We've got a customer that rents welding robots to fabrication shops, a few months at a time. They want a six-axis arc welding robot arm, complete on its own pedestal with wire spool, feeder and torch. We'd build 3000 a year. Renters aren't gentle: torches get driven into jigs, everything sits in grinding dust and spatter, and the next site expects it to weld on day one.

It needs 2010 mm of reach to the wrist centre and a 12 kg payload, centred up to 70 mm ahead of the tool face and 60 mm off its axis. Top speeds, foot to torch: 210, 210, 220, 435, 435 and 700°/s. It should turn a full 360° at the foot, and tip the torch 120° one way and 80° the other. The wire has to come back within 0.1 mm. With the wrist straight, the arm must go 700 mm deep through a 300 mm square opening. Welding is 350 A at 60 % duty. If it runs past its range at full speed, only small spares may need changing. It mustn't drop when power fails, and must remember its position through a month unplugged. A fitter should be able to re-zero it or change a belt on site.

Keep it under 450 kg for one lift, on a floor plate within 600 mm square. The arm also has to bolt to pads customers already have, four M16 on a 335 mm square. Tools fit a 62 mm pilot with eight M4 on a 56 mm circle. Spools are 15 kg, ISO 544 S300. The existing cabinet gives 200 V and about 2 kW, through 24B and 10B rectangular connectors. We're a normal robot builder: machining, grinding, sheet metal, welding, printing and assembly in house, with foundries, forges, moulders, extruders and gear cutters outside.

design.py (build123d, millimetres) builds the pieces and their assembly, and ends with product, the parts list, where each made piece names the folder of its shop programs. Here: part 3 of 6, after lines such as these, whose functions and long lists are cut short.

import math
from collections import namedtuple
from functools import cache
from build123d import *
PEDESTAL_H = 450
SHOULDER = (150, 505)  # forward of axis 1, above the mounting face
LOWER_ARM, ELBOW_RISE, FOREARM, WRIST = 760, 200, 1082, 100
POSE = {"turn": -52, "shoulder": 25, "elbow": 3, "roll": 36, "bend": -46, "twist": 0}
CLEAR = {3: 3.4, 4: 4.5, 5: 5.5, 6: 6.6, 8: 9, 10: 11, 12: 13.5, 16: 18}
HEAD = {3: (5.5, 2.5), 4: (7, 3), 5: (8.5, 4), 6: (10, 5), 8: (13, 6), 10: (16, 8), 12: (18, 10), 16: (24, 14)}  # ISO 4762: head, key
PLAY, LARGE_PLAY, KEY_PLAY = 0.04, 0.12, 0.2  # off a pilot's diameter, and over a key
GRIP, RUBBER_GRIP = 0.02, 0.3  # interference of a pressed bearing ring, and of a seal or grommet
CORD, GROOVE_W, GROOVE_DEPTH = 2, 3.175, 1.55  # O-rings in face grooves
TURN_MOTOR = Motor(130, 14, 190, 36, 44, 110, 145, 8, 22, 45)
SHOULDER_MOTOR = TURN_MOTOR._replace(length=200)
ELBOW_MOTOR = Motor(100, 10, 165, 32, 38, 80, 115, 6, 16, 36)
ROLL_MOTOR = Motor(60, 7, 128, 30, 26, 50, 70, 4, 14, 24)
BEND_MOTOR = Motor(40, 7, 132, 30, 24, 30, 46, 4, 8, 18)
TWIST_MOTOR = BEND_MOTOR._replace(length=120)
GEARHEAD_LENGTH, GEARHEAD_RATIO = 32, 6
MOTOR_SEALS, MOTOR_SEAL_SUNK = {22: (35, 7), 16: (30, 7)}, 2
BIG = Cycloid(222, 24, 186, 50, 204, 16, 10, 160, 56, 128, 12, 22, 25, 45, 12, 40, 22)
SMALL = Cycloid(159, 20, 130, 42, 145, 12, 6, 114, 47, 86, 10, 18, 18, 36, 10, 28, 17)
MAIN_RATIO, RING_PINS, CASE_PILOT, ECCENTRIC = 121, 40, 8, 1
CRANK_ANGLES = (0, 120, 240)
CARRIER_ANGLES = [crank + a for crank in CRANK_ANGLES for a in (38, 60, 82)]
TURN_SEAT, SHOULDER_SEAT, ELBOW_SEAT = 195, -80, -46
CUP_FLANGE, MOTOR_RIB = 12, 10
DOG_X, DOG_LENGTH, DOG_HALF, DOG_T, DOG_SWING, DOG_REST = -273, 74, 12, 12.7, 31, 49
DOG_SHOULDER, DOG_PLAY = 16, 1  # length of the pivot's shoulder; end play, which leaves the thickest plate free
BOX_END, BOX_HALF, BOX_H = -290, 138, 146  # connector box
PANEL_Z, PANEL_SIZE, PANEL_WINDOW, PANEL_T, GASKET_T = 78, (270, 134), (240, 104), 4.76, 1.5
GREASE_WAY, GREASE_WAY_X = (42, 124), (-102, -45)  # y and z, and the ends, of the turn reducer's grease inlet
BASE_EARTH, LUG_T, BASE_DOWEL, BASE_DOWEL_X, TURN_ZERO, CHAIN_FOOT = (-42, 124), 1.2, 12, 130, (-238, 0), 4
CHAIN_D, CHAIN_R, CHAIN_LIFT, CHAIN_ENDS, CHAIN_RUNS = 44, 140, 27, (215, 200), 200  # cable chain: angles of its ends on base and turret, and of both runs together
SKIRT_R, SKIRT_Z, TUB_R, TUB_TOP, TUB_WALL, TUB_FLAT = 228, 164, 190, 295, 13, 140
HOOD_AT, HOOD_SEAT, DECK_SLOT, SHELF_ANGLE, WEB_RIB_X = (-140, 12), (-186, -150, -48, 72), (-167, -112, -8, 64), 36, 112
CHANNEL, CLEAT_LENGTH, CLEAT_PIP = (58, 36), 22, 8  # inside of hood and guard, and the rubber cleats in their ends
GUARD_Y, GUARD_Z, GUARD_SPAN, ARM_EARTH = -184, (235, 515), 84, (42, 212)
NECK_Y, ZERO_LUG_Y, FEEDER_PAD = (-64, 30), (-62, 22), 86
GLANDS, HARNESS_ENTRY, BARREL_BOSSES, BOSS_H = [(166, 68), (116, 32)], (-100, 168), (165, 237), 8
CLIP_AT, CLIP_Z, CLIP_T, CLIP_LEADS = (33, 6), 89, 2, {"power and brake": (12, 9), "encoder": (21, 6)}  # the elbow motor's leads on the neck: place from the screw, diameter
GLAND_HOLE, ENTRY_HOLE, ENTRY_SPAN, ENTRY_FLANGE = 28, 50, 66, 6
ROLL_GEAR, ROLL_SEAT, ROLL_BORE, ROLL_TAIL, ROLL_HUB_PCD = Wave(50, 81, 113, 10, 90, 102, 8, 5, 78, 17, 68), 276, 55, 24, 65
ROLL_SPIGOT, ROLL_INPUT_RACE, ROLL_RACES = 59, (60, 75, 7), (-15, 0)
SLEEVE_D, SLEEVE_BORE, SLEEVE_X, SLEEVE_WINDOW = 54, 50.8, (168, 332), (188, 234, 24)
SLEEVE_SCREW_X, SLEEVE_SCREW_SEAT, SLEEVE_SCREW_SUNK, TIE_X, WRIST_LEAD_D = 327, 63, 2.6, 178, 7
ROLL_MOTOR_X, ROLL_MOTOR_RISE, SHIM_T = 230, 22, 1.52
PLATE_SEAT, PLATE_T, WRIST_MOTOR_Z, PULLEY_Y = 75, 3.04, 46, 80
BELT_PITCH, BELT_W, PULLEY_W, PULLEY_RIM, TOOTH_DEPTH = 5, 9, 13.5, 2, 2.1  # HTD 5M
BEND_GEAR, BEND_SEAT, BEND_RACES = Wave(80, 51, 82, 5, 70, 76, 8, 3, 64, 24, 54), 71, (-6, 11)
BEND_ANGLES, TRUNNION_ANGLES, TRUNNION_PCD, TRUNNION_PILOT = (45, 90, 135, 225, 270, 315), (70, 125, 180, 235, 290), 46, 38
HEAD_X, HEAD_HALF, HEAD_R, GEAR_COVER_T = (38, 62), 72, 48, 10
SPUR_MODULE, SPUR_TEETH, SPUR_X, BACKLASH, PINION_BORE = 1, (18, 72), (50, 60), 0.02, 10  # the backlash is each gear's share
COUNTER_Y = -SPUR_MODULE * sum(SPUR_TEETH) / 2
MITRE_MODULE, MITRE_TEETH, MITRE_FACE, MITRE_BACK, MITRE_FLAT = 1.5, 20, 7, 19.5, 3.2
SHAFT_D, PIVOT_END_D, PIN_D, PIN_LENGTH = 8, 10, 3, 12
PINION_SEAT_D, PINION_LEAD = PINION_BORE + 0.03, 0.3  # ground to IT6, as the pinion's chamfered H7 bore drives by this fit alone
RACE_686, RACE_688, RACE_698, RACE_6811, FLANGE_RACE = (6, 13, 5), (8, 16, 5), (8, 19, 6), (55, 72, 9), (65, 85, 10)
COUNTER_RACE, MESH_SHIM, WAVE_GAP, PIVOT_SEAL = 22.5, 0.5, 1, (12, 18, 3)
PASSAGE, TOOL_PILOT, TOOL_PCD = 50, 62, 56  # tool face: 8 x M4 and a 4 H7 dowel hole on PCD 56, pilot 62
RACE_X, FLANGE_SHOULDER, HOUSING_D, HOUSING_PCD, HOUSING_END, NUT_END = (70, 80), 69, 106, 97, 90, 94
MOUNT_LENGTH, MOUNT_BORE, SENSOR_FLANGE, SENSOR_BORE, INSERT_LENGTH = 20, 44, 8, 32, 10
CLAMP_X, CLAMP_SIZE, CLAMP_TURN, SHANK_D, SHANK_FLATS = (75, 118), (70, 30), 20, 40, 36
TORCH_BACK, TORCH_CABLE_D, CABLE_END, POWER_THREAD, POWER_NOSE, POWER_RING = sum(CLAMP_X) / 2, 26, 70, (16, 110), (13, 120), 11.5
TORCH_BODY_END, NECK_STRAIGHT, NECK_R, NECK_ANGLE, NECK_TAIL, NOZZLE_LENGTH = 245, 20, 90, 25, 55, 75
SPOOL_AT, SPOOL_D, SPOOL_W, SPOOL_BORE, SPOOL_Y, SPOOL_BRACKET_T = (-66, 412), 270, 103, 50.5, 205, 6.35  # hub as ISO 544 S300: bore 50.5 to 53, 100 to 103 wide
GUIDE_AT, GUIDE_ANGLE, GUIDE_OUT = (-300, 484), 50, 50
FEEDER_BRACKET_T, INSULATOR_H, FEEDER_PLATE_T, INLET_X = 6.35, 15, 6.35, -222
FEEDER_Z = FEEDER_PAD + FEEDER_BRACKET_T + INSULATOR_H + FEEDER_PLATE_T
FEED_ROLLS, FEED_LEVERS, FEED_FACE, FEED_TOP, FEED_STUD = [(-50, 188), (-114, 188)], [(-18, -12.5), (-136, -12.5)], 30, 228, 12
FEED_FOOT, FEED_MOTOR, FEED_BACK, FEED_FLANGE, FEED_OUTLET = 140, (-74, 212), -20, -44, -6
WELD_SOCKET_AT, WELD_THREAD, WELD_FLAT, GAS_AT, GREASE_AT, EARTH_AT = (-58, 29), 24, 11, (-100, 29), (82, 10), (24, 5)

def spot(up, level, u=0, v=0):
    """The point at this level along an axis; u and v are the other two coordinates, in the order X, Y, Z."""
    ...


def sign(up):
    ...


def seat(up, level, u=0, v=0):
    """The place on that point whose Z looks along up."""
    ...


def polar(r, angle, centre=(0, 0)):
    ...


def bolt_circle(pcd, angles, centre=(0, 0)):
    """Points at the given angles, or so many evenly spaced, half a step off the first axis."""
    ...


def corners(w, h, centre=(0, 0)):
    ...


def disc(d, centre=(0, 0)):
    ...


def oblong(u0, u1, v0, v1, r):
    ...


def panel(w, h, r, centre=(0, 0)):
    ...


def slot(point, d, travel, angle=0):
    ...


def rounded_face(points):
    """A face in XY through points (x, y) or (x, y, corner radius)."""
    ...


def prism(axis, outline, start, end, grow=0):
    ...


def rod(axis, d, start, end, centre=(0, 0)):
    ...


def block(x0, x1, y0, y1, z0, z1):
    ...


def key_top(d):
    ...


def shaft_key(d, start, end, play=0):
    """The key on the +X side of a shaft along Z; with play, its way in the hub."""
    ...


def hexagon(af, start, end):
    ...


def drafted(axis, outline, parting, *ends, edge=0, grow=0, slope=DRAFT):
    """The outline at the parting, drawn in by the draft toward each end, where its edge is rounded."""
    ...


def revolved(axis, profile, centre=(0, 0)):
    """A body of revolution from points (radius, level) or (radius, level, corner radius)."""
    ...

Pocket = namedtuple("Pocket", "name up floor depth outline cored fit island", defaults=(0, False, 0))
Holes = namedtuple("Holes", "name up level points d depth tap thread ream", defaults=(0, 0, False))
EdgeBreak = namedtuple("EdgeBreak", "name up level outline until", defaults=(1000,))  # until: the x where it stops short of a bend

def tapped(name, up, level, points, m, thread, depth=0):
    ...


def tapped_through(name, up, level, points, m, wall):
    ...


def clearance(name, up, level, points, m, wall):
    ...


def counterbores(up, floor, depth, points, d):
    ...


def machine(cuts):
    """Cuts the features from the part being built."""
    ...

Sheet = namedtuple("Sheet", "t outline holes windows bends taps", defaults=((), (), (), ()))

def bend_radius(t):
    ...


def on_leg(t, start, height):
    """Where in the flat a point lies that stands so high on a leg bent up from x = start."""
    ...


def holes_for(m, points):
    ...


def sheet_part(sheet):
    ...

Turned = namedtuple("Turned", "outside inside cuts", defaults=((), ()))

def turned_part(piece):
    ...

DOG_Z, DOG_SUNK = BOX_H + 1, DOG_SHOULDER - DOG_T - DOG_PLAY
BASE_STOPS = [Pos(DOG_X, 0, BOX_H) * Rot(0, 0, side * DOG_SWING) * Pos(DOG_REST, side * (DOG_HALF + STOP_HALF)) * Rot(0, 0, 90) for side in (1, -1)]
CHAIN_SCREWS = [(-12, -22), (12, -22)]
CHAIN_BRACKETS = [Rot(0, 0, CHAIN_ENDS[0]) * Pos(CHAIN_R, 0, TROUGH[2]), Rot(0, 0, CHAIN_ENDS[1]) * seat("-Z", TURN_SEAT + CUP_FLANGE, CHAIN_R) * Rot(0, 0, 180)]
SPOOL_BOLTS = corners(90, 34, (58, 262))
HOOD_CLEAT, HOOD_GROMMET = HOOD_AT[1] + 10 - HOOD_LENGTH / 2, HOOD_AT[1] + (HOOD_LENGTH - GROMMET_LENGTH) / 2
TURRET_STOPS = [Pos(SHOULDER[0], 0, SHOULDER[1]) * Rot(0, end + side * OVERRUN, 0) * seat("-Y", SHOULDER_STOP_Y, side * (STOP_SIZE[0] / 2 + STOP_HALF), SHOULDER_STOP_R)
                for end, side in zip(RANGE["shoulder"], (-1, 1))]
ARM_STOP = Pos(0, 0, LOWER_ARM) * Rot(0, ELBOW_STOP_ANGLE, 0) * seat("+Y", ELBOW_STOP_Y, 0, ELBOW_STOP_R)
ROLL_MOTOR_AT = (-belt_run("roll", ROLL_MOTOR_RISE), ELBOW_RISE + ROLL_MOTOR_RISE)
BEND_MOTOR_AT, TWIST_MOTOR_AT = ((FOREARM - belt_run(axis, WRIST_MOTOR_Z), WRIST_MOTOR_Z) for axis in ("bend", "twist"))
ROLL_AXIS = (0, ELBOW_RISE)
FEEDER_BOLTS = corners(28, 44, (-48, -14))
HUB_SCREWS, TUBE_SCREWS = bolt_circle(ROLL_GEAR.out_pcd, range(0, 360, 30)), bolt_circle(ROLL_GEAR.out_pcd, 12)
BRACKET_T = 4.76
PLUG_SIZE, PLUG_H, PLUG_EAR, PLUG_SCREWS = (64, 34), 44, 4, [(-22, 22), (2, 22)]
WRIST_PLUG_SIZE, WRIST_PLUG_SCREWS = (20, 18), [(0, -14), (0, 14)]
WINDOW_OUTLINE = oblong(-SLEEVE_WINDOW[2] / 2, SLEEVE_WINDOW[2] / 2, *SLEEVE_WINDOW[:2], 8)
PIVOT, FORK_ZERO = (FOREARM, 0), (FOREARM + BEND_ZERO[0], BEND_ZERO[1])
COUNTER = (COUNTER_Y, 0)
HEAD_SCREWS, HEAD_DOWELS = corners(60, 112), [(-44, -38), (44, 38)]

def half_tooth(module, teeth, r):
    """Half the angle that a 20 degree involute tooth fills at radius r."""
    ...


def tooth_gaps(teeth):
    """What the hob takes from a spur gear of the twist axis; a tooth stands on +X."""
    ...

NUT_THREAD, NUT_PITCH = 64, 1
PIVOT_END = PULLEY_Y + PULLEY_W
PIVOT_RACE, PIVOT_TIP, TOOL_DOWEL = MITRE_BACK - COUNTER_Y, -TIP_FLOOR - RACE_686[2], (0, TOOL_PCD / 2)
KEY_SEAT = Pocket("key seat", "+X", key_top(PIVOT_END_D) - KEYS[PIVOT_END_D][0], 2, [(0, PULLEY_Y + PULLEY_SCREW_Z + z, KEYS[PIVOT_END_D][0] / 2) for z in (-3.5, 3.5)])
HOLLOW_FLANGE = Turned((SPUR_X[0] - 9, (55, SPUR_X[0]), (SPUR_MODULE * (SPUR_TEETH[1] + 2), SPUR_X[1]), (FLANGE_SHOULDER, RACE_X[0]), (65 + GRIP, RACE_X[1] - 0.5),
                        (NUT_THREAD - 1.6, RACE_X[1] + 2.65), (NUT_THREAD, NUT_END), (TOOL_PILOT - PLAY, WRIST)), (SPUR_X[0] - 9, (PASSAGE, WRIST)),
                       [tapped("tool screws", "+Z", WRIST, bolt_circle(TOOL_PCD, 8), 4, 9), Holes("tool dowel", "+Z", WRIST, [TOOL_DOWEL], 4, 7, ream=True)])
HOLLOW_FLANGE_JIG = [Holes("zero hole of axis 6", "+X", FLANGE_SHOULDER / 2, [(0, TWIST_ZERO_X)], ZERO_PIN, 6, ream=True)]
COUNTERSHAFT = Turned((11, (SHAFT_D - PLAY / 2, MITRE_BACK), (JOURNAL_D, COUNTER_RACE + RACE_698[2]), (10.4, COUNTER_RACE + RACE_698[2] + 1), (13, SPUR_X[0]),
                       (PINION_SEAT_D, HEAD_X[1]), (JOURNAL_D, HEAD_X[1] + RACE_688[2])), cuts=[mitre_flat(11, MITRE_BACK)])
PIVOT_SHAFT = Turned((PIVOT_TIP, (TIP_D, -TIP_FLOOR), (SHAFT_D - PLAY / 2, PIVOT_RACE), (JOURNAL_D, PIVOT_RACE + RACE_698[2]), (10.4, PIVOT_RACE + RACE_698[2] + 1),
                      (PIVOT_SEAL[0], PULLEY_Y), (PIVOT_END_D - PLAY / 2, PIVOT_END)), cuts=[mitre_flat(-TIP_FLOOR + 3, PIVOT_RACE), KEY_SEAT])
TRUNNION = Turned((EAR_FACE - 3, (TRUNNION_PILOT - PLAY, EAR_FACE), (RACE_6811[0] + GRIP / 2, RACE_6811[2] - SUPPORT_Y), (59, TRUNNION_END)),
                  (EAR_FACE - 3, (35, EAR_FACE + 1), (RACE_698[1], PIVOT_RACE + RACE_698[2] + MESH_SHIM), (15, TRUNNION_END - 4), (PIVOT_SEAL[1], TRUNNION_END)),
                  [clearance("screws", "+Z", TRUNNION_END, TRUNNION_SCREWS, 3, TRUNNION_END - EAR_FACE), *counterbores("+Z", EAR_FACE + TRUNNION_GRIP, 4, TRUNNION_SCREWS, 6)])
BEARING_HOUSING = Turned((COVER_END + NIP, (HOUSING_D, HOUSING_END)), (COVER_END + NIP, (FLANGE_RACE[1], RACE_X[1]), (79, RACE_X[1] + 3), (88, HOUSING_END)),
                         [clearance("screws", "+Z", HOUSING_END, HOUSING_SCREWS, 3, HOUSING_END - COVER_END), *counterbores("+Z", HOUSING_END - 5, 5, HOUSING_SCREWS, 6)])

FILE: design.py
RING_NUT = Turned((RACE_X[1], (71, RACE_X[1] + 2), (75, NUT_END)), (RACE_X[1], (NUT_THREAD, NUT_END)),
                  [Holes("pin spanner", "+Z", NUT_END, bolt_circle(69.5, 4), 2.5, 3)])


def make_hollow_flange():
    with BuildPart() as flange:
        add(turned_part(HOLLOW_FLANGE))
        add(tooth_gaps(SPUR_TEETH[1]), mode=Mode.SUBTRACT)
        machine(HOLLOW_FLANGE_JIG)
    return flange.part


def make_countershaft():
    return turned_part(COUNTERSHAFT)


def make_pivot_shaft():
    return turned_part(PIVOT_SHAFT)


def make_trunnion():
    return turned_part(TRUNNION)


def make_bearing_housing():
    return turned_part(BEARING_HOUSING)


def make_ring_nut():
    return turned_part(RING_NUT)


# ================================================================ holders for torch, feeder and spool
TOOL_SCREWS, MOUNT_GRIP, SENSOR_SCREWS, SENSOR_DOWEL = bolt_circle(TOOL_PCD, 8), 12, bolt_circle(60, 4), (0, -TOOL_PCD / 2)
# It insulates: the flange's screws and dowel nowhere meet the sensor's. Two dowels and the clamp's vees clock the torch to axis 6.
TORCH_MOUNT = Turned((-5, (74, MOUNT_LENGTH)), (-5, (TOOL_PILOT, 0), (MOUNT_BORE, MOUNT_LENGTH)),
                     [clearance("tool screws", "+Z", MOUNT_LENGTH, TOOL_SCREWS, 4, MOUNT_LENGTH), *counterbores("+Z", MOUNT_GRIP, MOUNT_LENGTH - MOUNT_GRIP, TOOL_SCREWS, 8),
                      tapped("inserts", "+Z", MOUNT_LENGTH, SENSOR_SCREWS, 8, INSERT_LENGTH + 2), Holes("sensor dowel", "+Z", MOUNT_LENGTH, [SENSOR_DOWEL], 4, 7, ream=True),
                      Holes("tool dowel", "-Z", 0, [TOOL_DOWEL], 4, 7, ream=True)])
CLAMP_LENGTH, CLAMP_GAP, CLAMP_LAND = CLAMP_X[1] - CLAMP_X[0], 1, 17
CLAMP_SCREWS = corners(54, 24, (0, CLAMP_LENGTH / 2))
CLAMP_CAP_JIG = [clearance("clamp screws", "+Y", CLAMP_LAND, CLAMP_SCREWS, 5, CLAMP_LAND)]
CLAMP_SADDLE_JIG = [tapped_through("clamp screws", "-Y", CLAMP_GAP, CLAMP_SCREWS, 5, CLAMP_LAND)]


def shank_section(d=SHANK_D):
    """Round, with four flats for the clamp's vees"""
    with BuildSketch() as section:
        Circle(d / 2)
        Rectangle(SHANK_FLATS, SHANK_FLATS, rotation=45, mode=Mode.INTERSECT)
    return section.face()


def clamp_section():
    half, high = CLAMP_SIZE[0] / 2, CLAMP_SIZE[1]
    side = [(half, CLAMP_GAP), (half, CLAMP_LAND, 2), (21, CLAMP_LAND, 1), (15, high, 4)]
    with BuildSketch() as section:
        add(rounded_face(side + [(-p[0], *p[1:]) for p in side[::-1]]))
        add(shank_section(SHANK_D + 1), mode=Mode.SUBTRACT)
    return section.face()


def clamp_half(holes):
    with BuildPart() as half:
        extrude(clamp_section(), CLAMP_LENGTH, dir=(0, 0, 1))
        machine(holes)
    return half.part


def make_torch_mount():
    return turned_part(TORCH_MOUNT)


def make_clamp_cap():
    return clamp_half(CLAMP_CAP_JIG)


def make_clamp_saddle():
    return clamp_half(CLAMP_SADDLE_JIG)


# The feeder's bracket: its flat x runs to the robot's left, its y backward.
INSULATORS, FEEDER_SCREWS, INLET_SCREWS = corners(174, 46, (-83, -13)), corners(120, 84, (-80, -8)), [(INLET_X + 20, y) for y in (-10, 10)]
CHEEK_BEND, CHEEK_BOLTS = 31, [(-145, 33), (-190, 33)]  # x, and depth below the bracket's top


def on_cheek(x, depth):
    return (on_leg(FEEDER_BRACKET_T, CHEEK_BEND, depth), -x)


FEEDER_BRACKET = Sheet(FEEDER_BRACKET_T, [(-50, -13, 5), (18, -13, 5), (27, 94, -4), (*on_cheek(-104, 70), 6), (*on_cheek(-140, 70), 6), (*on_cheek(-206, 41), 6), (-50, 207, 5)],
                       holes_for(6, [(y, -x) for x, y in FEEDER_BOLTS]) + holes_for(8, [on_cheek(*p) for p in CHEEK_BOLTS]), bends=[(CHEEK_BEND, -90)],
                       taps=[tapped_through("insulators", "+Z", FEEDER_BRACKET_T, [(y, -x) for x, y in INSULATORS], 6, FEEDER_BRACKET_T)])
FEEDER_PLATE = Sheet(FEEDER_PLATE_T, oblong(-250, 25, -58, 52, 6), holes_for(6, INSULATORS),
                     taps=[tapped_through("feeder and inlet post", "+Z", FEEDER_PLATE_T, FEEDER_SCREWS + INLET_SCREWS, 6, FEEDER_PLATE_T)])
INLET_BEND = -INLET_X - bend_radius(BRACKET_T)
INLET_EYE = on_leg(BRACKET_T, INLET_BEND, ELBOW_RISE - FEEDER_Z)
INLET_POST = Sheet(BRACKET_T, oblong(-INLET_X - 32, INLET_EYE + 18, -20, 20, 6), [*holes_for(6, [(-x, y) for x, y in INLET_SCREWS]), (INLET_EYE, 0, 12.5)], bends=[(INLET_BEND, 90)])


def on_spool_bracket(x, z):
    """A point of the turret in the bracket's flat, whose x runs along the guide arm and ends at its bend."""
    c, s = polar(1, GUIDE_ANGLE)
    x, z = x - GUIDE_AT[0], z - GUIDE_AT[1]
    return (z * s - x * c, x * s + z * c)


GUIDE_EYE = on_leg(SPOOL_BRACKET_T, 0, GUIDE_OUT)
SPOOL_BRACKET = Sheet(
    SPOOL_BRACKET_T,
    [(-118, 2, 20), (GUIDE_EYE + 12, -12, 6), (GUIDE_EYE + 12, 12, 6), (-92, 38, -20),
     *((*on_spool_bracket(x, z), r) for x, z, r in [(*SPOOL_AT, 36), (25, 352, -20), (127, 324, 8), (127, 236, 8), (-12, 236, 8), (-95, 335, -30)])],
    [*holes_for(10, [on_spool_bracket(*p) for p in SPOOL_BOLTS]), (*on_spool_bracket(*SPOOL_AT), 16.5), (GUIDE_EYE, 0, 12.5)], bends=[(0, 90)])
SPOOL_BRACKET_CUTS = [EdgeBreak("edge of the plate", up, level, SPOOL_BRACKET.outline, -10) for up, level in (("+Z", SPOOL_BRACKET_T), ("-Z", 0))]
SPINDLE_FOOT, SPINDLE_THREAD, SPINDLE_PITCH, FELT_T = TUB_FLAT + SPOOL_BRACKET_T, 36, 2, 3
SPOOL_END, LOCK_PIN = SPOOL_Y + SPOOL_W, (21.5, 0)
# The nut is tight on the spindle's shoulder; a wave spring presses the felt on the spool, with 90 N on the widest and 35 N on the narrowest
FELT_Y, BRAKE_BORE, BRAKE_SHIM, BRAKE_GAP = SPOOL_Y - FELT_T + 0.5, 50, 1, 2
SPRING_Y = FELT_Y - BRAKE_SHIM - BRAKE_GAP
SPOOL_SPINDLE = Turned((SPINDLE_FOOT, (50, SPRING_Y - 7), (66, SPRING_Y), (BRAKE_BORE - 0.1, SPOOL_END), (SPINDLE_THREAD - 3, SPOOL_END + 5), (SPINDLE_THREAD, SPOOL_END + 20)),
                       cuts=[tapped("bracket screw", "-Z", SPINDLE_FOOT, [(0, 0)], 16, 32), Holes("lock pin", "+Z", SPOOL_END, [LOCK_PIN], PIN_D, PIN_LENGTH - 1)])
LOCK_WASHER = Sheet(1.9, disc(66), [(0, 0, SPINDLE_THREAD + 0.5), (*LOCK_PIN, CLEAR[PIN_D])])  # pinned, so that the spool can't undo the nut
SPOOL_NUT = Turned((SPOOL_END, (66, SPOOL_END + 8), (54, SPOOL_END + 22)), (SPOOL_END, (SPINDLE_THREAD, SPOOL_END + 22)),
                   [Pocket("finger grip", "+Z", SPOOL_END + 8, 14, disc(14, p)) for p in bolt_circle(60, 6)])


def make_feeder_bracket():
    return sheet_part(FEEDER_BRACKET)


def make_feeder_plate():
    return sheet_part(FEEDER_PLATE)

def make_inlet_post():
    return sheet_part(INLET_POST)


def make_spool_bracket():
    return sheet_part(SPOOL_BRACKET._replace(taps=SPOOL_BRACKET_CUTS))


def make_spool_spindle():
    return turned_part(SPOOL_SPINDLE)


def make_lock_washer():
    return sheet_part(LOCK_WASHER)


def make_spool_nut():
    return turned_part(SPOOL_NUT)


# ================================================================ bought parts
def joined(solids, hollows=()):
    with BuildPart() as part:
        add(list(solids))
        if hollows:
            add(list(hollows), mode=Mode.SUBTRACT)
    return part.part


def steps(start, *sections, centre=(0, 0)):
    """A round body along Z from (diameter, level where it ends)."""
    profile = [(0, start)]
    for d, end in sections:
        profile += [(d / 2, profile[-1][1]), (d / 2, end)]
    return revolved("Z", [*profile, (0, profile[-1][1])], centre)


def pins(d, start, end, points):
    return [rod("Z", d, start, end, p) for p in points]


@cache
def make_ring(bore, outside, width):
    return joined([rod("Z", outside, 0, width)], [rod("Z", bore, 0, width)])


def make_inner_ring(bore, outside, width):
    return make_ring(bore, bore + 0.32 * (outside - bore), width)


def make_outer_ring(bore, outside, width):
    return make_ring(bore + 0.32 * (outside - bore) + 0.2, outside, width)


def ball_track(bore, outside, width, play=0):
    return Solid.make_torus(bore / 2 + 0.2 * (outside - bore), 0.14 * (outside - bore) + play).translate((0, 0, width / 2))


def make_ball_ring(*sizes):
    """The inner ring of a bearing in which the balls locate one of the rings; these are drawn as one ring"""
    return joined([make_inner_ring(*sizes), ball_track(*sizes)])


def make_grooved_ring(*sizes):
    return joined([make_outer_ring(*sizes)], [ball_track(*sizes, PLAY)])


def make_lip_seal(shaft, outside, width):
    r, big, back = shaft / 2, outside / 2, min(1.5, width / 3)
    return joined([revolved("Z", [(r + 1, 0), (big, 0), (big, width), (big - 1, width), (big - 1, back), (r + 2, back), (r + 1.2, width - back + 0.5), (r - 0.15, width - back)])])


def make_wave_washer(bore, outside, t, gap):
    """Three waves, drawn 0.2 higher than the gap that it presses in."""
    rise = (gap + 0.2 - t) / 2
    rims = [Edge.make_spline([Vector(*polar(d / 2, a), rise * (1 - math.cos(math.radians(3 * a)))) for a in range(0, 360, 15)], periodic=True) for d in (bore, outside)]
    return joined([Solid.extrude(Face.make_surface_from_curves(*rims), (0, 0, t))])


@cache
def make_dowel(d, length):
    return joined([rod("Z", d, 0, length)])


@cache
def make_o_ring(mean):
    return joined([Solid.make_torus(mean / 2, CORD / 2)])


@cache
def make_cap_screw(m, length):
    return joined([steps(-length, (m, 0), (HEAD[m][0], m))], [hexagon(HEAD[m][1], 0.45 * m, m)])


@cache
def make_button_screw(m, length):
    profile = [(0, -length), (m / 2, -length), (m / 2, 0), (0.95 * m, 0), (0.95 * m, 0.1 * m), (0.7 * m, 0.42 * m, 0.5 * m), (0.4 * m, 0.55 * m), (0, 0.55 * m)]
    return joined([revolved("Z", profile)], [hexagon(0.63 * m, 0.2 * m, m)])


@cache
def make_hex_bolt(m, length):
    return joined([rod("Z", m, -length, 0), hexagon(HEAD[m][0], 0, 0.64 * m)])


@cache
def make_set_screw(m, length):
    return joined([rod("Z", m, -length, 0)], [hexagon(m / 2, -0.4 * length, 0)])


@cache
def make_nut(m, height):
    return joined([hexagon(1.5 * m, 0, height)], [rod("Z", m, 0, height)])


@cache
def make_spring_pin():
    """As it sits in its hole, with the slit closed"""
    return make_ring(PIN_D - 1.2, PIN_D + PLAY, PIN_LENGTH)


def make_key():
    return joined([prism("X", KEY_SEAT.outline, KEY_SEAT.floor, key_top(PIVOT_END_D))])


# A servomotor's face is z = 0 and its keyed shaft looks along +Z.
def is_large(motor):
    return motor.side >= 100


def is_tapped(motor):
    """The smallest frame is ordered with a tapped flange; the others have plain holes."""
    return motor.side <= 40


def motor_levels(motor):
    """Where stator, brake and encoder end."""
    return (motor.brake + motor.encoder - motor.length, motor.encoder - motor.length, -motor.length)


def motor_plugs(motor):
    """Size and centre (y, z) of the power plug and the encoder plug."""
    stator, brake, tail = motor_levels(motor)
    if is_large(motor):
        return [(28, motor.side * 0.47 + 12, (stator + brake) / 2), (22, motor.side * 0.34 + 8, (brake + tail) / 2 + 2)]
    return [(12, motor.side / 2 + 2, (stator + brake) / 2), (12, motor.side / 2 + 2, (brake + tail) / 2)]


def motor_plug(size, y, z):
    return prism("X", panel(size, size, size / 4, (y, z)), -size / 2, size / 2)


def motor_flange(motor):
    corner = motor.side * 0.17 if is_large(motor) else 4
    holes = pins(motor.screw if is_tapped(motor) else CLEAR[motor.screw], -motor.flange, 0, bolt_circle(motor.pcd, 4))
    return joined([prism("Z", panel(motor.side, motor.side, corner), -motor.flange, 0), rod("Z", motor.pilot - PLAY, 0, 5 if is_large(motor) else 2.5)], holes)


def shaft_end(motor):
    shaft = rod("Z", motor.shaft - 0.02, -motor.flange - 2, motor.shaft_length)
    if is_large(motor):
        return joined([shaft, shaft_key(motor.shaft, 14, motor.shaft_length - 2)], [rod("Z", 6, motor.shaft_length - 14, motor.shaft_length)])
    return joined([shaft, shaft_key(motor.shaft, 5, motor.shaft_length - 1)])


def make_stator(motor, geared=False):
    end = motor_levels(motor)[0]
    across = motor.side * 1.15 if is_tapped(motor) else motor.pcd - HEAD[motor.screw][0] - 4
    square = lambda side: block(-side / 2, side / 2, -side / 2, side / 2, end, 0 if geared else -motor.flange)
    body = square(motor.side - 2) & square(across).rotate(Axis.Z, 45)
    flats = [(motor.side - 2, 0, (-1, 0, 1)), (across, 45, (-1.5, -0.5, 0.5, 1.5))] if is_large(motor) else []
    grooves = [block(side / 2 - 3, side, (k - 0.25) * MOTOR_RIB, (k + 0.25) * MOTOR_RIB, end + 8, -motor.flange - 8).rotate(Axis.Z, a)  # between the cooling ribs
               for side, first, rows in flats for k in rows for a in range(first, 360, 90)]
    seal_seat = [rod("Z", MOTOR_SEALS[motor.shaft][0], -MOTOR_SEAL_SUNK, 6)] if is_large(motor) else []
    return joined([body] if geared else [body, motor_flange(motor)], [*grooves, *seal_seat, steps(end, (motor.side * 0.56, -motor.flange - 1), (motor.shaft + 0.1, 6))])


def make_motor_seal(motor):
    """Its lip looks toward the reducer."""
    return make_lip_seal(motor.shaft, *MOTOR_SEALS[motor.shaft])


def make_rotor(motor, geared=False):
    stator, brake, tail = motor_levels(motor)
    d, magnets = motor.shaft, motor.side * 0.56 - 1
    core = steps(tail + 10, (motor.side * 0.4, tail + 12), (d, brake + 5), (motor.side * 0.62, brake + 8), (d, stator + 4), (magnets, -motor.flange - 2))
    return joined([core, rod("Z", d - 0.02, -motor.flange - 2, 10) if geared else shaft_end(motor)])


def make_brake(motor):
    stator, brake, _ = motor_levels(motor)
    bore = motor.shaft + 0.1
    return joined([rod("Z", motor.side * 0.94, brake, stator), motor_plug(*motor_plugs(motor)[0])], [steps(brake, (bore, brake + 4.7), (motor.side * 0.66, brake + 8.3), (bore, stator))])


def make_encoder(motor):
    _, brake, tail = motor_levels(motor)
    side = motor.side * (0.68 if is_large(motor) else 0.9)
    cap = drafted("Z", panel(side, side, side * 0.3), brake, tail, edge=side / 14)
    return joined([cap, motor_plug(*motor_plugs(motor)[1])], [rod("Z", motor.side * 0.55, tail + 4, brake)])


def make_gearhead_case():
    return joined([motor_flange(BEND_MOTOR), rod("Z", BEND_MOTOR.side - 1, -GEARHEAD_LENGTH, -BEND_MOTOR.flange)], [steps(-GEARHEAD_LENGTH, (32, -8), (SHAFT_D + 0.1, 6))])


def make_gearhead_output():
    return joined([shaft_end(BEND_MOTOR), rod("Z", 31, 1 - GEARHEAD_LENGTH, -9)], [rod("Z", SHAFT_D + 0.4, -GEARHEAD_LENGTH, 11 - GEARHEAD_LENGTH)])


def cycloid_levels(gear):
    """Where the rear bearing, the two discs, the front bearing and the seal begin."""
    return [k * (gear.race + 1) - CASE_PILOT for k in range(4)] + [4 * gear.race + 3 - CASE_PILOT]


def ring_pin(gear):
    return round(gear.pilot / 31)


def carrier_posts(gear):
    return bolt_circle(gear.carrier * 0.62, [a + 60 for a in CRANK_ANGLES])


def crank_throws(gear, side):
    return bolt_circle(2 * gear.crank, CRANK_ANGLES, (side * ECCENTRIC, 0))


@cache
def make_cycloid_case(gear):
    rear, first, _, front, _ = cycloid_levels(gear)
    bore = steps(rear, (gear.pilot - 8, first - 1), (gear.pilot - 16, front), (gear.pilot - 8, gear.front))
    ring = joined([steps(rear, (gear.pilot - LARGE_PLAY, 0), (gear.flange, gear.flange_t), (gear.pilot, gear.front))],
                  [bore, *pins(CLEAR[gear.screw], 0, gear.flange_t, bolt_circle(gear.pcd, gear.screws))])
    return joined([ring, *pins(ring_pin(gear), first - 1, front, bolt_circle(gear.pilot - 16, RING_PINS))])


@cache
def make_cycloid_carrier(gear):
    _, first, _, front, seal = cycloid_levels(gear)
    body = [rod("Z", gear.carrier - 14, 5 - gear.room, first - 1), *pins(gear.carrier * 0.2, first - 1, front, carrier_posts(gear)),
            steps(front, (gear.carrier - 14, seal + 0.1), (gear.carrier - PLAY, gear.face))]
    cranks = [steps(-CASE_PILOT, (gear.crank * 0.45, gear.face - 13), (2 * gear.crank - gear.sun + 2, gear.face), centre=p) for p in crank_throws(gear, 0)]
    return joined(body, [steps(-gear.room, (gear.sun + 16, front - 1), (gear.sun + 3, gear.face)), *cranks,
                         *pins(gear.out_screw, gear.face - 20, gear.face, bolt_circle(gear.out_pcd, CARRIER_ANGLES))])


@cache
def make_cycloid_disc(gear, side):
    """The lobes stop just short of the ring pins"""
    z = cycloid_levels(gear)[1 if side > 0 else 2]
    tip, lobes = (gear.pilot - 16 - ring_pin(gear)) / 2 - ECCENTRIC - 0.2, RING_PINS - 1
    wave = [(*polar(tip - ECCENTRIC * (1 - side * math.cos(k * math.pi / 2)), k * 90 / lobes, (side * ECCENTRIC, 0)), z) for k in range(4 * lobes + 1)]
    rim = Wire([Edge.make_three_point_arc(wave[k], wave[k + 1], wave[(k + 2) % (4 * lobes)]) for k in range(1, 4 * lobes, 2)])
    top = z + gear.race
    return joined([Solid.extrude(Face(rim), (0, 0, gear.race))],
                  [rod("Z", gear.sun + 14, z, top), *pins(gear.crank * 0.65, z, top, crank_throws(gear, side)), *pins(gear.carrier * 0.2 + 4, z, top, carrier_posts(gear))])


@cache
def make_crank(gear):
    """With its spur wheel, drawn at the pitch circle"""
    throws = [rod("Z", gear.crank * 0.65, z, z + gear.race, (side * ECCENTRIC, 0)) for z, side in zip(cycloid_levels(gear)[1:3], (1, -1))]
    return joined([steps(-CASE_PILOT, (gear.crank * 0.45, gear.face - 12), (2 * gear.crank - gear.sun - 0.2, gear.face - 4)), *throws])


def make_main_bearing(gear):
    return make_ring(gear.carrier - 13.9, gear.pilot - 8, gear.race)


def make_main_seal(gear):
    return make_lip_seal(gear.carrier, gear.pilot - 8, 6)


def input_screw(gear):
    """The length of the screw that holds the input gear; it reaches 10 into the motor's shaft."""
    return 50 if gear is BIG else 40


def make_input_gear(gear, motor):
    seat_z = input_screw(gear) - 10
    return joined([steps(8 - gear.motor, (motor.shaft + 12, 6), (gear.sun, gear.face - 4))],
                  [steps(-gear.motor, (motor.shaft, 0), (CLEAR[6], seat_z), (10.5, gear.face)), shaft_key(motor.shaft, -gear.motor, -1, KEY_PLAY)])


def make_roll_reducer_case():
    gear, (_, outside, width) = ROLL_GEAR, ROLL_INPUT_RACE
    return joined([steps(ROLL_RACES[0] - 3, (gear.body - PLAY, 0), (gear.flange, gear.flange_t))],
                  [steps(-ROLL_TAIL, (outside - 3, ROLL_RACES[0]), (outside, ROLL_RACES[0] + width), (gear.cup + 0.2, gear.face)),
                   *pins(CLEAR[gear.screw], 0, gear.flange_t, bolt_circle(gear.pcd, gear.screws))])


def make_roll_flexspline():
    gear, (_, outside, width) = ROLL_GEAR, ROLL_INPUT_RACE
    return joined([steps(ROLL_RACES[0] + width + 0.2, (gear.cup, 9), (gear.output - PLAY, gear.face))],
                  [steps(-ROLL_TAIL, (gear.cup - 1.8, ROLL_RACES[1]), (outside, ROLL_RACES[1] + width), (ROLL_BORE, gear.face)), *pins(4, gear.face - 8.5, gear.face, HUB_SCREWS)])


def make_roll_wave_generator():
    """Its spigot centres the pulley."""
    (journal, _, width), (rear, front) = ROLL_INPUT_RACE, ROLL_RACES
    shaft = steps(-ROLL_TAIL - 4, (ROLL_SPIGOT - PLAY / 2, -ROLL_TAIL), (71, rear - 0.2), (journal, rear + width + 0.2), (ROLL_GEAR.cup - 2, front - 0.2), (journal, front + width - 0.2))
    return joined([shaft], [rod("Z", ROLL_BORE, -2 * ROLL_TAIL, ROLL_TAIL), *pins(3, -ROLL_TAIL, 7.5 - ROLL_TAIL, bolt_circle(ROLL_HUB_PCD, 4))])


def make_bend_reducer_case():
    gear = BEND_GEAR
    return joined([steps(-8, (40, -gear.flange_t), (gear.flange, 0), (gear.body - PLAY, gear.face - 7))],
                  [steps(-8, (SHAFT_D + 4, BEND_RACES[0]), (RACE_688[1], -0.2), (gear.cup + 0.2, 9.8), (gear.output + 0.1, gear.face)),
                   *pins(CLEAR[gear.screw], -gear.flange_t, 0, bolt_circle(gear.pcd, gear.screws))])


def make_bend_flexspline():
    gear = BEND_GEAR
    return joined([steps(0, (gear.cup, 10), (gear.output - PLAY, gear.face))],
                  [steps(0, (gear.cup - 1.8, 10), (RACE_688[1], BEND_RACES[1] + RACE_688[2])), *pins(4, gear.face - 12.5, gear.face, bolt_circle(gear.out_pcd, BEND_ANGLES))])


def make_bend_wave_generator():
    return joined([steps(BEND_SEAT - PIVOT_END, (SHAFT_D - 0.02, 0), (BEND_GEAR.cup - 2, 7), (SHAFT_D - 0.02, BEND_RACES[1] + RACE_688[2] - 0.3)),
                   shaft_key(SHAFT_D, BEND_SEAT - PIVOT_END + 1, BEND_SEAT - PULLEY_Y)])


def make_input_bearing(bore, outside, width):
    """A sealed bearing inside a strain wave reducer, as one ring"""
    return make_ring(bore + 0.06, outside, width)


@cache
def make_mitre_gear():
    """Its apex is the origin, its hub lies toward +Z and the flat of its bore toward +X."""
    r, m, c = MITRE_MODULE * MITRE_TEETH / 2, MITRE_MODULE, math.sqrt(0.5)
    flank = [(r * (r + h * c) / (r - h * c), half_tooth(m, MITRE_TEETH / c, r / c + h) / c - 0.01) for h in (m * k for k in (-1.25, -0.8, -0.4, 0, 0.35, 0.7, 1))]
    tooth = [(reach, -a) for reach, a in flank] + flank[::-1]
    rim = [Vector(*polar(reach, (k + 0.25) * 360 / MITRE_TEETH + a), r) for k in range(MITRE_TEETH) for reach, a in tooth]
    teeth = Solid.make_loft([Wire.make_polygon([p * f for p in rim]) for f in (0.5, 1.2)], ruled=True)
    toe = r - MITRE_FACE * c
    blank = revolved("Z", [(0, toe + 1), (toe - 1, toe + 1), (toe + 2, toe - 2), (2 * r - toe + 2, toe - 2), (r - 1.5, r + 1.5), (0, r + 1.5)])
    return joined([teeth & blank, steps(r + 1, (16, MITRE_BACK - 1), (11, MITRE_BACK))], [rod("Z", SHAFT_D, 0, 30) & block(-5, MITRE_FLAT + PLAY / 4, -5, 5, 0, 30)])


def make_pinion():
    (rear, front), r, lead = SPUR_X, PINION_BORE / 2, PINION_LEAD
    bore = revolved("Z", [(0, rear), (r + lead, rear), (r, rear + lead), (r, front - lead), (r + lead, front), (0, front)])
    return joined([rod("Z", SPUR_MODULE * (SPUR_TEETH[0] + 2), *SPUR_X)], [bore, *tooth_gaps(SPUR_TEETH[0])])


def make_insert():
    return make_ring(5, 8, INSERT_LENGTH)


def make_earth_lug():
    return joined([prism("Z", [(0, 0, 5), (0, -10, 2.5)], 0, LUG_T), rod("Y", 5.6, -18, -8, (0, 3))], [rod("Z", CLEAR[5], 0, 2)])


def make_harness_plug():
    """The two 10B inserts, mated, on their holder, as one body"""
    (left, v), (right, _) = PLUG_SCREWS
    ear = prism("Z", oblong(left - 6, right + 6, v - 9, v + 5, 3), 0, PLUG_EAR)
    return joined([prism("Z", panel(*PLUG_SIZE, 3), 0, PLUG_H), ear], pins(CLEAR[4], 0, PLUG_EAR, PLUG_SCREWS))


def make_wrist_plug():
    """Plug and flanged socket, mated, as one body"""
    return joined([prism("Z", panel(*WRIST_PLUG_SIZE, 2), 0, PLUG_H), prism("Z", [(*p, 5) for p in WRIST_PLUG_SCREWS], 0, PLUG_EAR)], pins(CLEAR[4], 0, PLUG_EAR, WRIST_PLUG_SCREWS))


def make_lead_clip():
    loops = [((u, CLIP_T + d / 2), d) for u, d in CLIP_LEADS.values()]
    strap = block(-6, max(u for u, _ in CLIP_LEADS.values()), -6, 6, 0, CLIP_T)
    return joined([strap, *(rod("Y", d + 2 * CLIP_T - 0.4, -6, 6, at) for at, d in loops)], [rod("Z", CLEAR[5], 0, CLIP_T), *(rod("Y", d - RUBBER_GRIP, -6, 6, at) for at, d in loops)])


def make_robot_socket(span):
    """Sizes of a B-series rectangular connector's bulkhead housing, with its locking lever; span: between its screws."""
    body = [prism("Z", panel(span + 10, 43, 4), 0, 4), prism("Z", panel(span - 10, 43, 5), 4, 29), prism("Z", panel(span - 19, 33, 3), -14, 0),
            prism("X", [(24, 14, 4), (30, 30, 3)], 12 - span / 2, span / 2 - 12)]
    return joined(body, [prism("Z", panel(span - 21, 32, 2), 16, 29), *pins(CLEAR[4], 0, 4, corners(span, 32))])


def make_bulkhead(m, d, length, bore, thread=16):
    """A fitting whose thread goes through a plate, or into a port, on z = 0."""
    return joined([steps(-thread, (m, 0), (d, length * 0.6), (d * 0.75, length)), hexagon(d + 1, 0, 7)], [rod("Z", bore, -thread, length)])


def make_weld_socket():
    return joined([make_bulkhead(WELD_THREAD, 34, 30, 13)], [block(WELD_FLAT, WELD_THREAD, -WELD_THREAD, WELD_THREAD, -20, 0)])


def make_chain_bracket():
    """The chain comes from +Y; the lines are tied to the foot, on -Y."""
    return joined([prism("Z", oblong(-18, 18, -30, 8, 3), 0, CHAIN_FOOT), rod("Y", CHAIN_D + 7, -8, 8, (0, CHAIN_LIFT))],
                  [rod("Y", CHAIN_D, -8, 8, (0, CHAIN_LIFT)), *pins(CLEAR[5], 0, CHAIN_FOOT, CHAIN_SCREWS)])


def make_dog_pivot():
    return joined([steps(-16, (10, 0), (12 - PLAY, DOG_SHOULDER), (18, 25))], [hexagon(6, 20, 25)])


def make_cable_tie():
    """Round the sleeve and both wrist leads; its head is left off"""
    r = WRIST_LEAD_D / 2
    loop = [(0, 0, (SLEEVE_D - PLAY) / 2), *((side * 3.6, SLEEVE_D / 2 + r, r) for side in (1, -1))]
    return joined([prism("Z", loop, -2.4, 2.4, 1.2)], [prism("Z", loop, -2.4, 2.4)])


def make_window_edging():
    shell = rod("Z", SLEEVE_D + 2, *SLEEVE_X) - rod("Z", SLEEVE_BORE - 1.6, *SLEEVE_X)
    wall = rod("Z", SLEEVE_D, *SLEEVE_X) - rod("Z", SLEEVE_BORE, *SLEEVE_X) - prism("Y", WINDOW_OUTLINE, 0, SLEEVE_D, RUBBER_GRIP / 2)
    return joined([shell & prism("Y", WINDOW_OUTLINE, 0, SLEEVE_D, 2)], [wall, prism("Y", WINDOW_OUTLINE, 0, SLEEVE_D, -1.5)])


def make_gland(hole, height):
    """The web that closes round each cable is left off"""
    return joined([steps(-11, (hole + RUBBER_GRIP, 0), (hole + 7, height * 0.4), (hole + 2, height))], [rod("Z", hole - 4, -11, height)])


def make_harness_grommet():
    """Both halves as one body; the rubber inserts that grip each line are left off"""
    screws = bolt_circle(ENTRY_SPAN, (0, 180))
    return joined([steps(-8, (ENTRY_HOLE - 0.4, 0), (ENTRY_HOLE + 6, 12)), prism("Z", slot((0, 0), 13, ENTRY_SPAN), 0, ENTRY_FLANGE)],
                  [rod("Z", ENTRY_HOLE - 4, -8, 12), *pins(CLEAR[4], 0, ENTRY_FLANGE, screws)])


def make_cable_bush():
    r = (PASSAGE + RUBBER_GRIP) / 2
    return joined([revolved("Z", [(r - 2, -4, 2.5), (r + 2, -4, 1), (r + 2, 0), (r, 0), (r, 10), (r - 2, 10)])])


def make_battery():
    return joined([prism("Z", panel(54, 30, 4), 0, 17), prism("Z", panel(72, 12, 3), 0, 3)], pins(CLEAR[3], 0, 3, bolt_circle(64, (0, 180))))


def make_insulator():
    return joined([steps(-6, (6, 0), (20, INSULATOR_H))], [rod("Z", 6, INSULATOR_H - 9, INSULATOR_H)])


def make_gas_valve():
    return joined([prism("Z", panel(64, 24, 4), 0, 22), rod("Z", 22, 22, 48), rod("X", 11, -42, 42, (0, 17))], pins(8, 0, 12.5, bolt_circle(45, (0, 180))))


FEED_FOOT_SCREWS, FEED_MOTOR_SCREWS = [(-115, 0), (-45, 0)], bolt_circle(90, (210, 270, 330), FEED_MOTOR)
FEEDER_HOLES = [*((6, seat("+Y", FEED_FACE, *p)) for p in FEED_ROLLS), *((8, seat("+Z", FEED_TOP, *p)) for p in FEED_LEVERS), (12, seat("+X", FEED_OUTLET, *ROLL_AXIS)),
                *((6, seat("-Z", FEED_FOOT, *p)) for p in FEED_FOOT_SCREWS), *((5, seat("-Y", FEED_BACK, *p)) for p in FEED_MOTOR_SCREWS)]


def make_feeder_base():
    return joined([prism("Z", panel(136, 100, 8, (-80, -8)), FEEDER_Z, FEEDER_Z + 6), prism("Z", panel(104, 60, 5, (-80, 0)), FEEDER_Z + 6, FEED_FOOT)],
                  [*pins(CLEAR[6], FEEDER_Z, FEEDER_Z + 6, FEEDER_SCREWS), *(steps(FEEDER_Z, (11, FEED_FOOT - 11), (CLEAR[6], FEED_FOOT), centre=p) for p in FEED_FOOT_SCREWS)])


def make_feeder_body():
    frame = drafted("Y", [(-132, FEED_FOOT + 24, 24), (-30, FEED_FOOT + 24, 24), (-16, FEED_TOP - 10, 10), (-146, FEED_TOP - 10, 10)], 0, FEED_BACK, 20, edge=3, slope=0)
    arms = [prism("Y", [(x, 222, 13), (x + lean, 226, 7)], -8, 26) for (x, _), lean in zip(FEED_ROLLS, (22, -14))]
    return joined([frame, *arms, *(rod("Y", 40, 19, FEED_FACE, p) for p in FEED_ROLLS), rod("Y", 34, 19, 27, (-82, 160)), rod("X", 14, -176, -150, ROLL_AXIS)],
                  [rod("Z", m, -FEED_STUD - 3, 0).moved(at) for m, at in FEEDER_HOLES])


def make_feeder_motor():
    return joined([revolved("Y", [(0, -82), (40, -82, 6), (40, FEED_FLANGE), (51, FEED_FLANGE, 1.5), (51, FEED_BACK), (0, FEED_BACK)], FEED_MOTOR)],
                  [rod("Y", CLEAR[5], FEED_FLANGE, FEED_BACK, p) for p in FEED_MOTOR_SCREWS])


def make_feeder_outlet():
    return joined([revolved("X", [(0, FEED_OUTLET), (10, FEED_OUTLET), (10, 4), (16, 4), (16, 28), (12, 28), (12, 44), (14, 44), (14, 56), (0, 56)], ROLL_AXIS),
                   rod("X", 12, FEED_OUTLET - FEED_STUD, FEED_OUTLET, ROLL_AXIS)],
                  [rod("X", 2, FEED_OUTLET - FEED_STUD, 30, ROLL_AXIS), rod("X", 8, 30, 56, ROLL_AXIS), rod("Y", 4, -13, 0, (36, ELBOW_RISE))])


def make_feeder_knob():
    return joined([revolved("Z", [(0, -FEED_STUD), (3, -FEED_STUD), (3, 0), (13, 0), (12, 14, 3), (0, 14)])])


def make_feeder_lever():
    return joined([revolved("Z", [(0, -FEED_STUD), (4, -FEED_STUD), (4, 22), (7, 22), (9, 56, 3), (0, 56)])])


def make_spool():
    r, ribs = SPOOL_D / 2, 24
    half = [(r, 0), (r, 9), (68, 9), (68, SPOOL_W - 9), (r, SPOOL_W - 9), (r, SPOOL_W)]
    dish = lambda z, way: [(r - 4, z), (r - 4, z + 6 * way), (68, z + 6 * way), (68, z), (64, z)]
    rib = block(66, r - 2, -1.2, 1.2, 0, 7)
    flanges = revolved("Z", half + dish(SPOOL_W, -1) + dish(0, 1)[::-1])
    spokes = [block(28, 65, -1.5, 1.5, 0, SPOOL_W).rotate(Axis.Z, 60 * k + 10) for k in range(6)]
    webs = [rib.moved(Pos(0, 0, z) * Rot(0, 0, k * 360 / ribs)) for k in range(ribs) for z in (0, SPOOL_W - 7)]
    drive = polar(44.5, -100)
    return joined([flanges, rod("Z", SPOOL_BORE + 7, 0, SPOOL_W), rod("Z", 17, 0, SPOOL_W, drive), *spokes, *webs],
                  [rod("Z", SPOOL_BORE, 0, SPOOL_W), rod("Z", 11, 0, SPOOL_W, drive), *pins(14, 0, SPOOL_W, bolt_circle(226, [22.5 + 60 * k for k in range(6)]))])


def shank(start, end):
    return Solid.extrude(Pos(0, 0, start) * Rot(0, 0, CLAMP_TURN) * shank_section(), (0, 0, end - start))


def make_shock_sensor():
    """Hollow: the torch cable passes through it and touches it nowhere."""
    top = MOUNT_LENGTH + SENSOR_FLANGE
    return joined([steps(MOUNT_LENGTH, (72, top), (50, top + 10), (48, CLAMP_X[0])), shank(CLAMP_X[0], TORCH_BACK)],
                  [rod("Z", SENSOR_BORE, 0, TORCH_BACK), rod("Z", 4, 0, top - 1, SENSOR_DOWEL), *pins(CLEAR[5], 0, top, SENSOR_SCREWS)])


def make_power_pin():
    """The torch cable's end. Its thread draws its shoulder onto the torch's core; gas and wire go through its bore"""
    (d, end), groove = POWER_NOSE, POWER_NOSE[1] - 5
    return joined([steps(CABLE_END, (TORCH_CABLE_D, TORCH_BACK), POWER_THREAD, (d - 0.1, groove - 1.4), (d - 2 * GROOVE_DEPTH, groove + 1.4), (d - 0.1, end))], [rod("Z", 7, 0, end)])


def torch_core():
    return steps(TORCH_BACK, (TORCH_CABLE_D, 124), (18, TORCH_BODY_END))


def make_torch_core():
    return joined([torch_core()], [steps(0, *((d, end + 1) for d, end in (POWER_THREAD, POWER_NOSE)), (8, TORCH_BODY_END))])


def make_torch_body():
    return joined([shank(TORCH_BACK, CLAMP_X[1]), steps(CLAMP_X[1], (40, 128), (28, 150), (36, 200), (27, 226), (31, TORCH_BODY_END)), rod("Y", 14, 0, 32, (0, 196))], [torch_core()])


def make_torch_neck():
    with BuildPart() as neck:
        with BuildLine(Plane.YZ):
            start = Line((0, TORCH_BODY_END), (0, TORCH_BODY_END + NECK_STRAIGHT))
            bend = JernArc(start @ 1, start % 1, NECK_R, NECK_ANGLE)
            PolarLine(bend @ 1, NECK_TAIL, direction=bend % 1)
        with BuildSketch(Plane.XY.offset(TORCH_BODY_END)):
            Circle(9)
            Circle(4, mode=Mode.SUBTRACT)
        sweep()
    return neck.part


def make_torch_nozzle():
    end = NOZZLE_LENGTH
    return joined([revolved("Z", [(0.7, 0), (11.5, 0), (11.5, end - 22), (9.5, end), (8, end), (9.5, end - 22), (9.5, 12), (3, 12), (3, end - 2), (0.7, end - 2)])])


# ================================================================ where everything stands
FLOOR = Location()
BASE = Pos(0, 0, PEDESTAL_H) * Rot(0, 0, -90)
TURRET = BASE * Rot(0, 0, POSE["turn"])
ARM = TURRET * Pos(SHOULDER[0], 0, SHOULDER[1]) * Rot(0, POSE["shoulder"], 0)
ELBOW = ARM * Pos(0, 0, LOWER_ARM) * Rot(0, -POSE["elbow"], 0)
FORE = ELBOW * Pos(0, 0, ELBOW_RISE) * Rot(POSE["roll"], 0, 0)
HAND = FORE * Pos(FOREARM, 0, 0) * Rot(0, -POSE["bend"], 0)
FLANGE = HAND * seat("+X", 0) * Rot(0, 0, POSE["twist"])
TOOL = HAND * seat("+X", WRIST) * Rot(0, 0, POSE["twist"])

Main = namedtuple("Main", "gear motor case carrier plugs case_body carrier_body")
MAINS = {
    "Turn": Main(BIG, TURN_MOTOR, TURRET * seat("-Z", TURN_SEAT), BASE * seat("-Z", TURN_SEAT), 180, "turret", "base"),
    "Shoulder": Main(BIG, SHOULDER_MOTOR, TURRET * seat("-Y", SHOULDER_SEAT, *SHOULDER), ARM * seat("-Y", SHOULDER_SEAT), 90, "turret", "lower arm"),
    "Elbow": Main(SMALL, ELBOW_MOTOR, ELBOW * seat("-Y", ELBOW_SEAT), ARM * seat("-Y", ELBOW_SEAT, 0, LOWER_ARM), 90, "elbow housing", "lower arm"),
}
BIG_AXES, ELBOW_AXIS = [MAINS["Turn"], MAINS["Shoulder"]], MAINS["Elbow"]
GEARHEAD = FORE * seat("-Y", -PLATE_SEAT, *TWIST_MOTOR_AT) * Rot(0, 0, 180)
MOTOR_AT = {name: m.case * Pos(0, 0, -m.gear.motor) * Rot(0, 0, m.plugs) for name, m in MAINS.items()} | {
    "Roll": ELBOW * seat("+X", ROLL_MOTOR_X, *ROLL_MOTOR_AT) * Rot(0, 0, 180),
    "Bend": FORE * seat("+Y", PLATE_SEAT, *BEND_MOTOR_AT),
    "Twist": GEARHEAD * Pos(0, 0, -GEARHEAD_LENGTH)}
MOTORS = {name: m.motor for name, m in MAINS.items()} | {"Roll": ROLL_MOTOR, "Bend": BEND_MOTOR, "Twist": TWIST_MOTOR}
ROLL_CASE, ROLL_OUTPUT = ELBOW * seat("+X", ROLL_SEAT, *ROLL_AXIS), FORE * seat("+X", ROLL_SEAT)
BEND_CASE, BEND_OUTPUT = FORE * seat("-Y", BEND_SEAT, *PIVOT), HAND * seat("-Y", BEND_SEAT)
PIVOT_AT, COUNTER_AT = HAND * seat("-Y", 0), HAND * seat("+X", 0, *COUNTER) * Rot(0, 0, 90)
MITRES = [COUNTER_AT, PIVOT_AT * Pos(0, 0, -COUNTER_Y)]
FLIP = Rot(180, 0, 0)
ROLL_PULLEY_X, BELT_INSET = ROLL_SEAT - ROLL_TAIL - PULLEY_W, (PULLEY_W - BELT_W) / 2
ROLL_ROTOR = MOTOR_AT["Roll"] * Rot(0, 0, 180)  # key and set screw look away from the bracket's leg
PULLEY_AT = {
    "roll rotor": ROLL_ROTOR * Pos(0, 0, ROLL_PULLEY_X - ROLL_MOTOR_X),
    "bend rotor": MOTOR_AT["Bend"] * Pos(0, 0, PULLEY_Y - PLATE_SEAT),
    "bend input": FORE * seat("-Y", PIVOT_END, *PIVOT),
    "gearhead": GEARHEAD * Pos(0, 0, PULLEY_Y - PLATE_SEAT),
    "pivot shaft": PIVOT_AT * Pos(0, 0, PIVOT_END) * FLIP}
PANEL = BASE * seat("+X", BOX_END - GASKET_T + 0.3 - PANEL_T, 0, PANEL_Z)  # the gasket is squeezed by 0.3

ROLL_BRACKET = ELBOW * seat("+X", ROLL_MOTOR_X) * Rot(0, 0, 180)
GLANDS_AT = [ELBOW * seat("+Y", NECK_Y[1] - 2, *p) for p in GLANDS]
DOG = BASE * Pos(DOG_X, 0, DOG_Z)
STOPS_AT = [*(BASE * at for at in BASE_STOPS), *(TURRET * at for at in TURRET_STOPS), ARM * ARM_STOP]
CHAIN_AT = [frame * at for frame, at in zip((BASE, TURRET), CHAIN_BRACKETS)]
CLEATS = [TURRET * Pos(HOOD_AT[0], HOOD_CLEAT, TUB_TOP + CHANNEL[1] / 2), *(ARM * seat("-Y", GUARD_Y - CHANNEL[1] / 2, 0, z) for z in GUARD_Z)]
LUGS = [PANEL * Pos(*EARTH_AT, PANEL_T) * Rot(0, 0, -90), BASE * seat("-X", GREASE_WAY_X[0], *BASE_EARTH) * Rot(0, 0, 180), ARM * seat("-Y", GUARD_Y, *ARM_EARTH)]
GUIDE_ARM = TURRET * seat("+Y", TUB_FLAT, *GUIDE_AT) * Rot(0, 0, 180 + GUIDE_ANGLE)
COUPLINGS = [GUIDE_ARM * seat("+X", bend_radius(SPOOL_BRACKET_T) + SPOOL_BRACKET_T, 0, GUIDE_OUT), ELBOW * seat("-X", INLET_X - BRACKET_T, *ROLL_AXIS)]
SPINDLE = TURRET * seat("+Y", 0, *SPOOL_AT)
CHEEK_Y = CHEEK_BEND + bend_radius(FEEDER_BRACKET_T)
VALVE = ELBOW * seat("-Y", CHEEK_Y, (CHEEK_BOLTS[0][0] + CHEEK_BOLTS[1][0]) / 2, FEEDER_PAD + FEEDER_BRACKET_T - CHEEK_BOLTS[0][1])
CLAMP = TOOL * Pos(0, 0, CLAMP_X[0]) * Rot(0, 0, CLAMP_TURN)
NOZZLE = TOOL * Pos(0, -NECK_R, TORCH_BODY_END + NECK_STRAIGHT) * Rot(NECK_ANGLE, 0, 0) * Pos(0, NECK_R, NECK_TAIL)
MITRE_RACES = [COUNTER_AT * Pos(0, 0, COUNTER_RACE), PIVOT_AT * Pos(0, 0, PIVOT_RACE)]
SMALL_DOWELS = [*(HAND * seat("+X", HEAD_X[1] - 7, *p) for p in HEAD_DOWELS), TOOL * Pos(*TOOL_DOWEL, -6), TOOL * Pos(*SENSOR_DOWEL, MOUNT_LENGTH - 6)]


def up_by(place, z):
    return place * Pos(0, 0, z)


def point(place, *local):
    return list((place * Pos(*local)).position)


def heading(place, way):
    return list((place * Pos(spot(way, sign(way)) if isinstance(way, str) else way)).position - place.position)


def belt_place(frame, up, level, wheel, motor):
    return frame * Location(Plane(spot(up, level, *wheel), spot(up, 0, *motor) - spot(up, 0, *wheel), spot(up, sign(up))))


# Every set of screws or nuts: its piece, the body that it moves with, and its places.
# Screws of the drives, the sleeve's screw, set screws and the ring nut are set with threadlocker; plugs and the connector plate's screws with thread sealant.
# The carriers' screws are class 12.9 and bear straight on the iron. Flange sealant closes the lands round them, and the joints of the roll and twist gears' rooms.
def fixing(piece, body, frame, up, level, points=((0, 0),)):
    return (piece, body, [frame * seat(up, level, *p) for p in points])
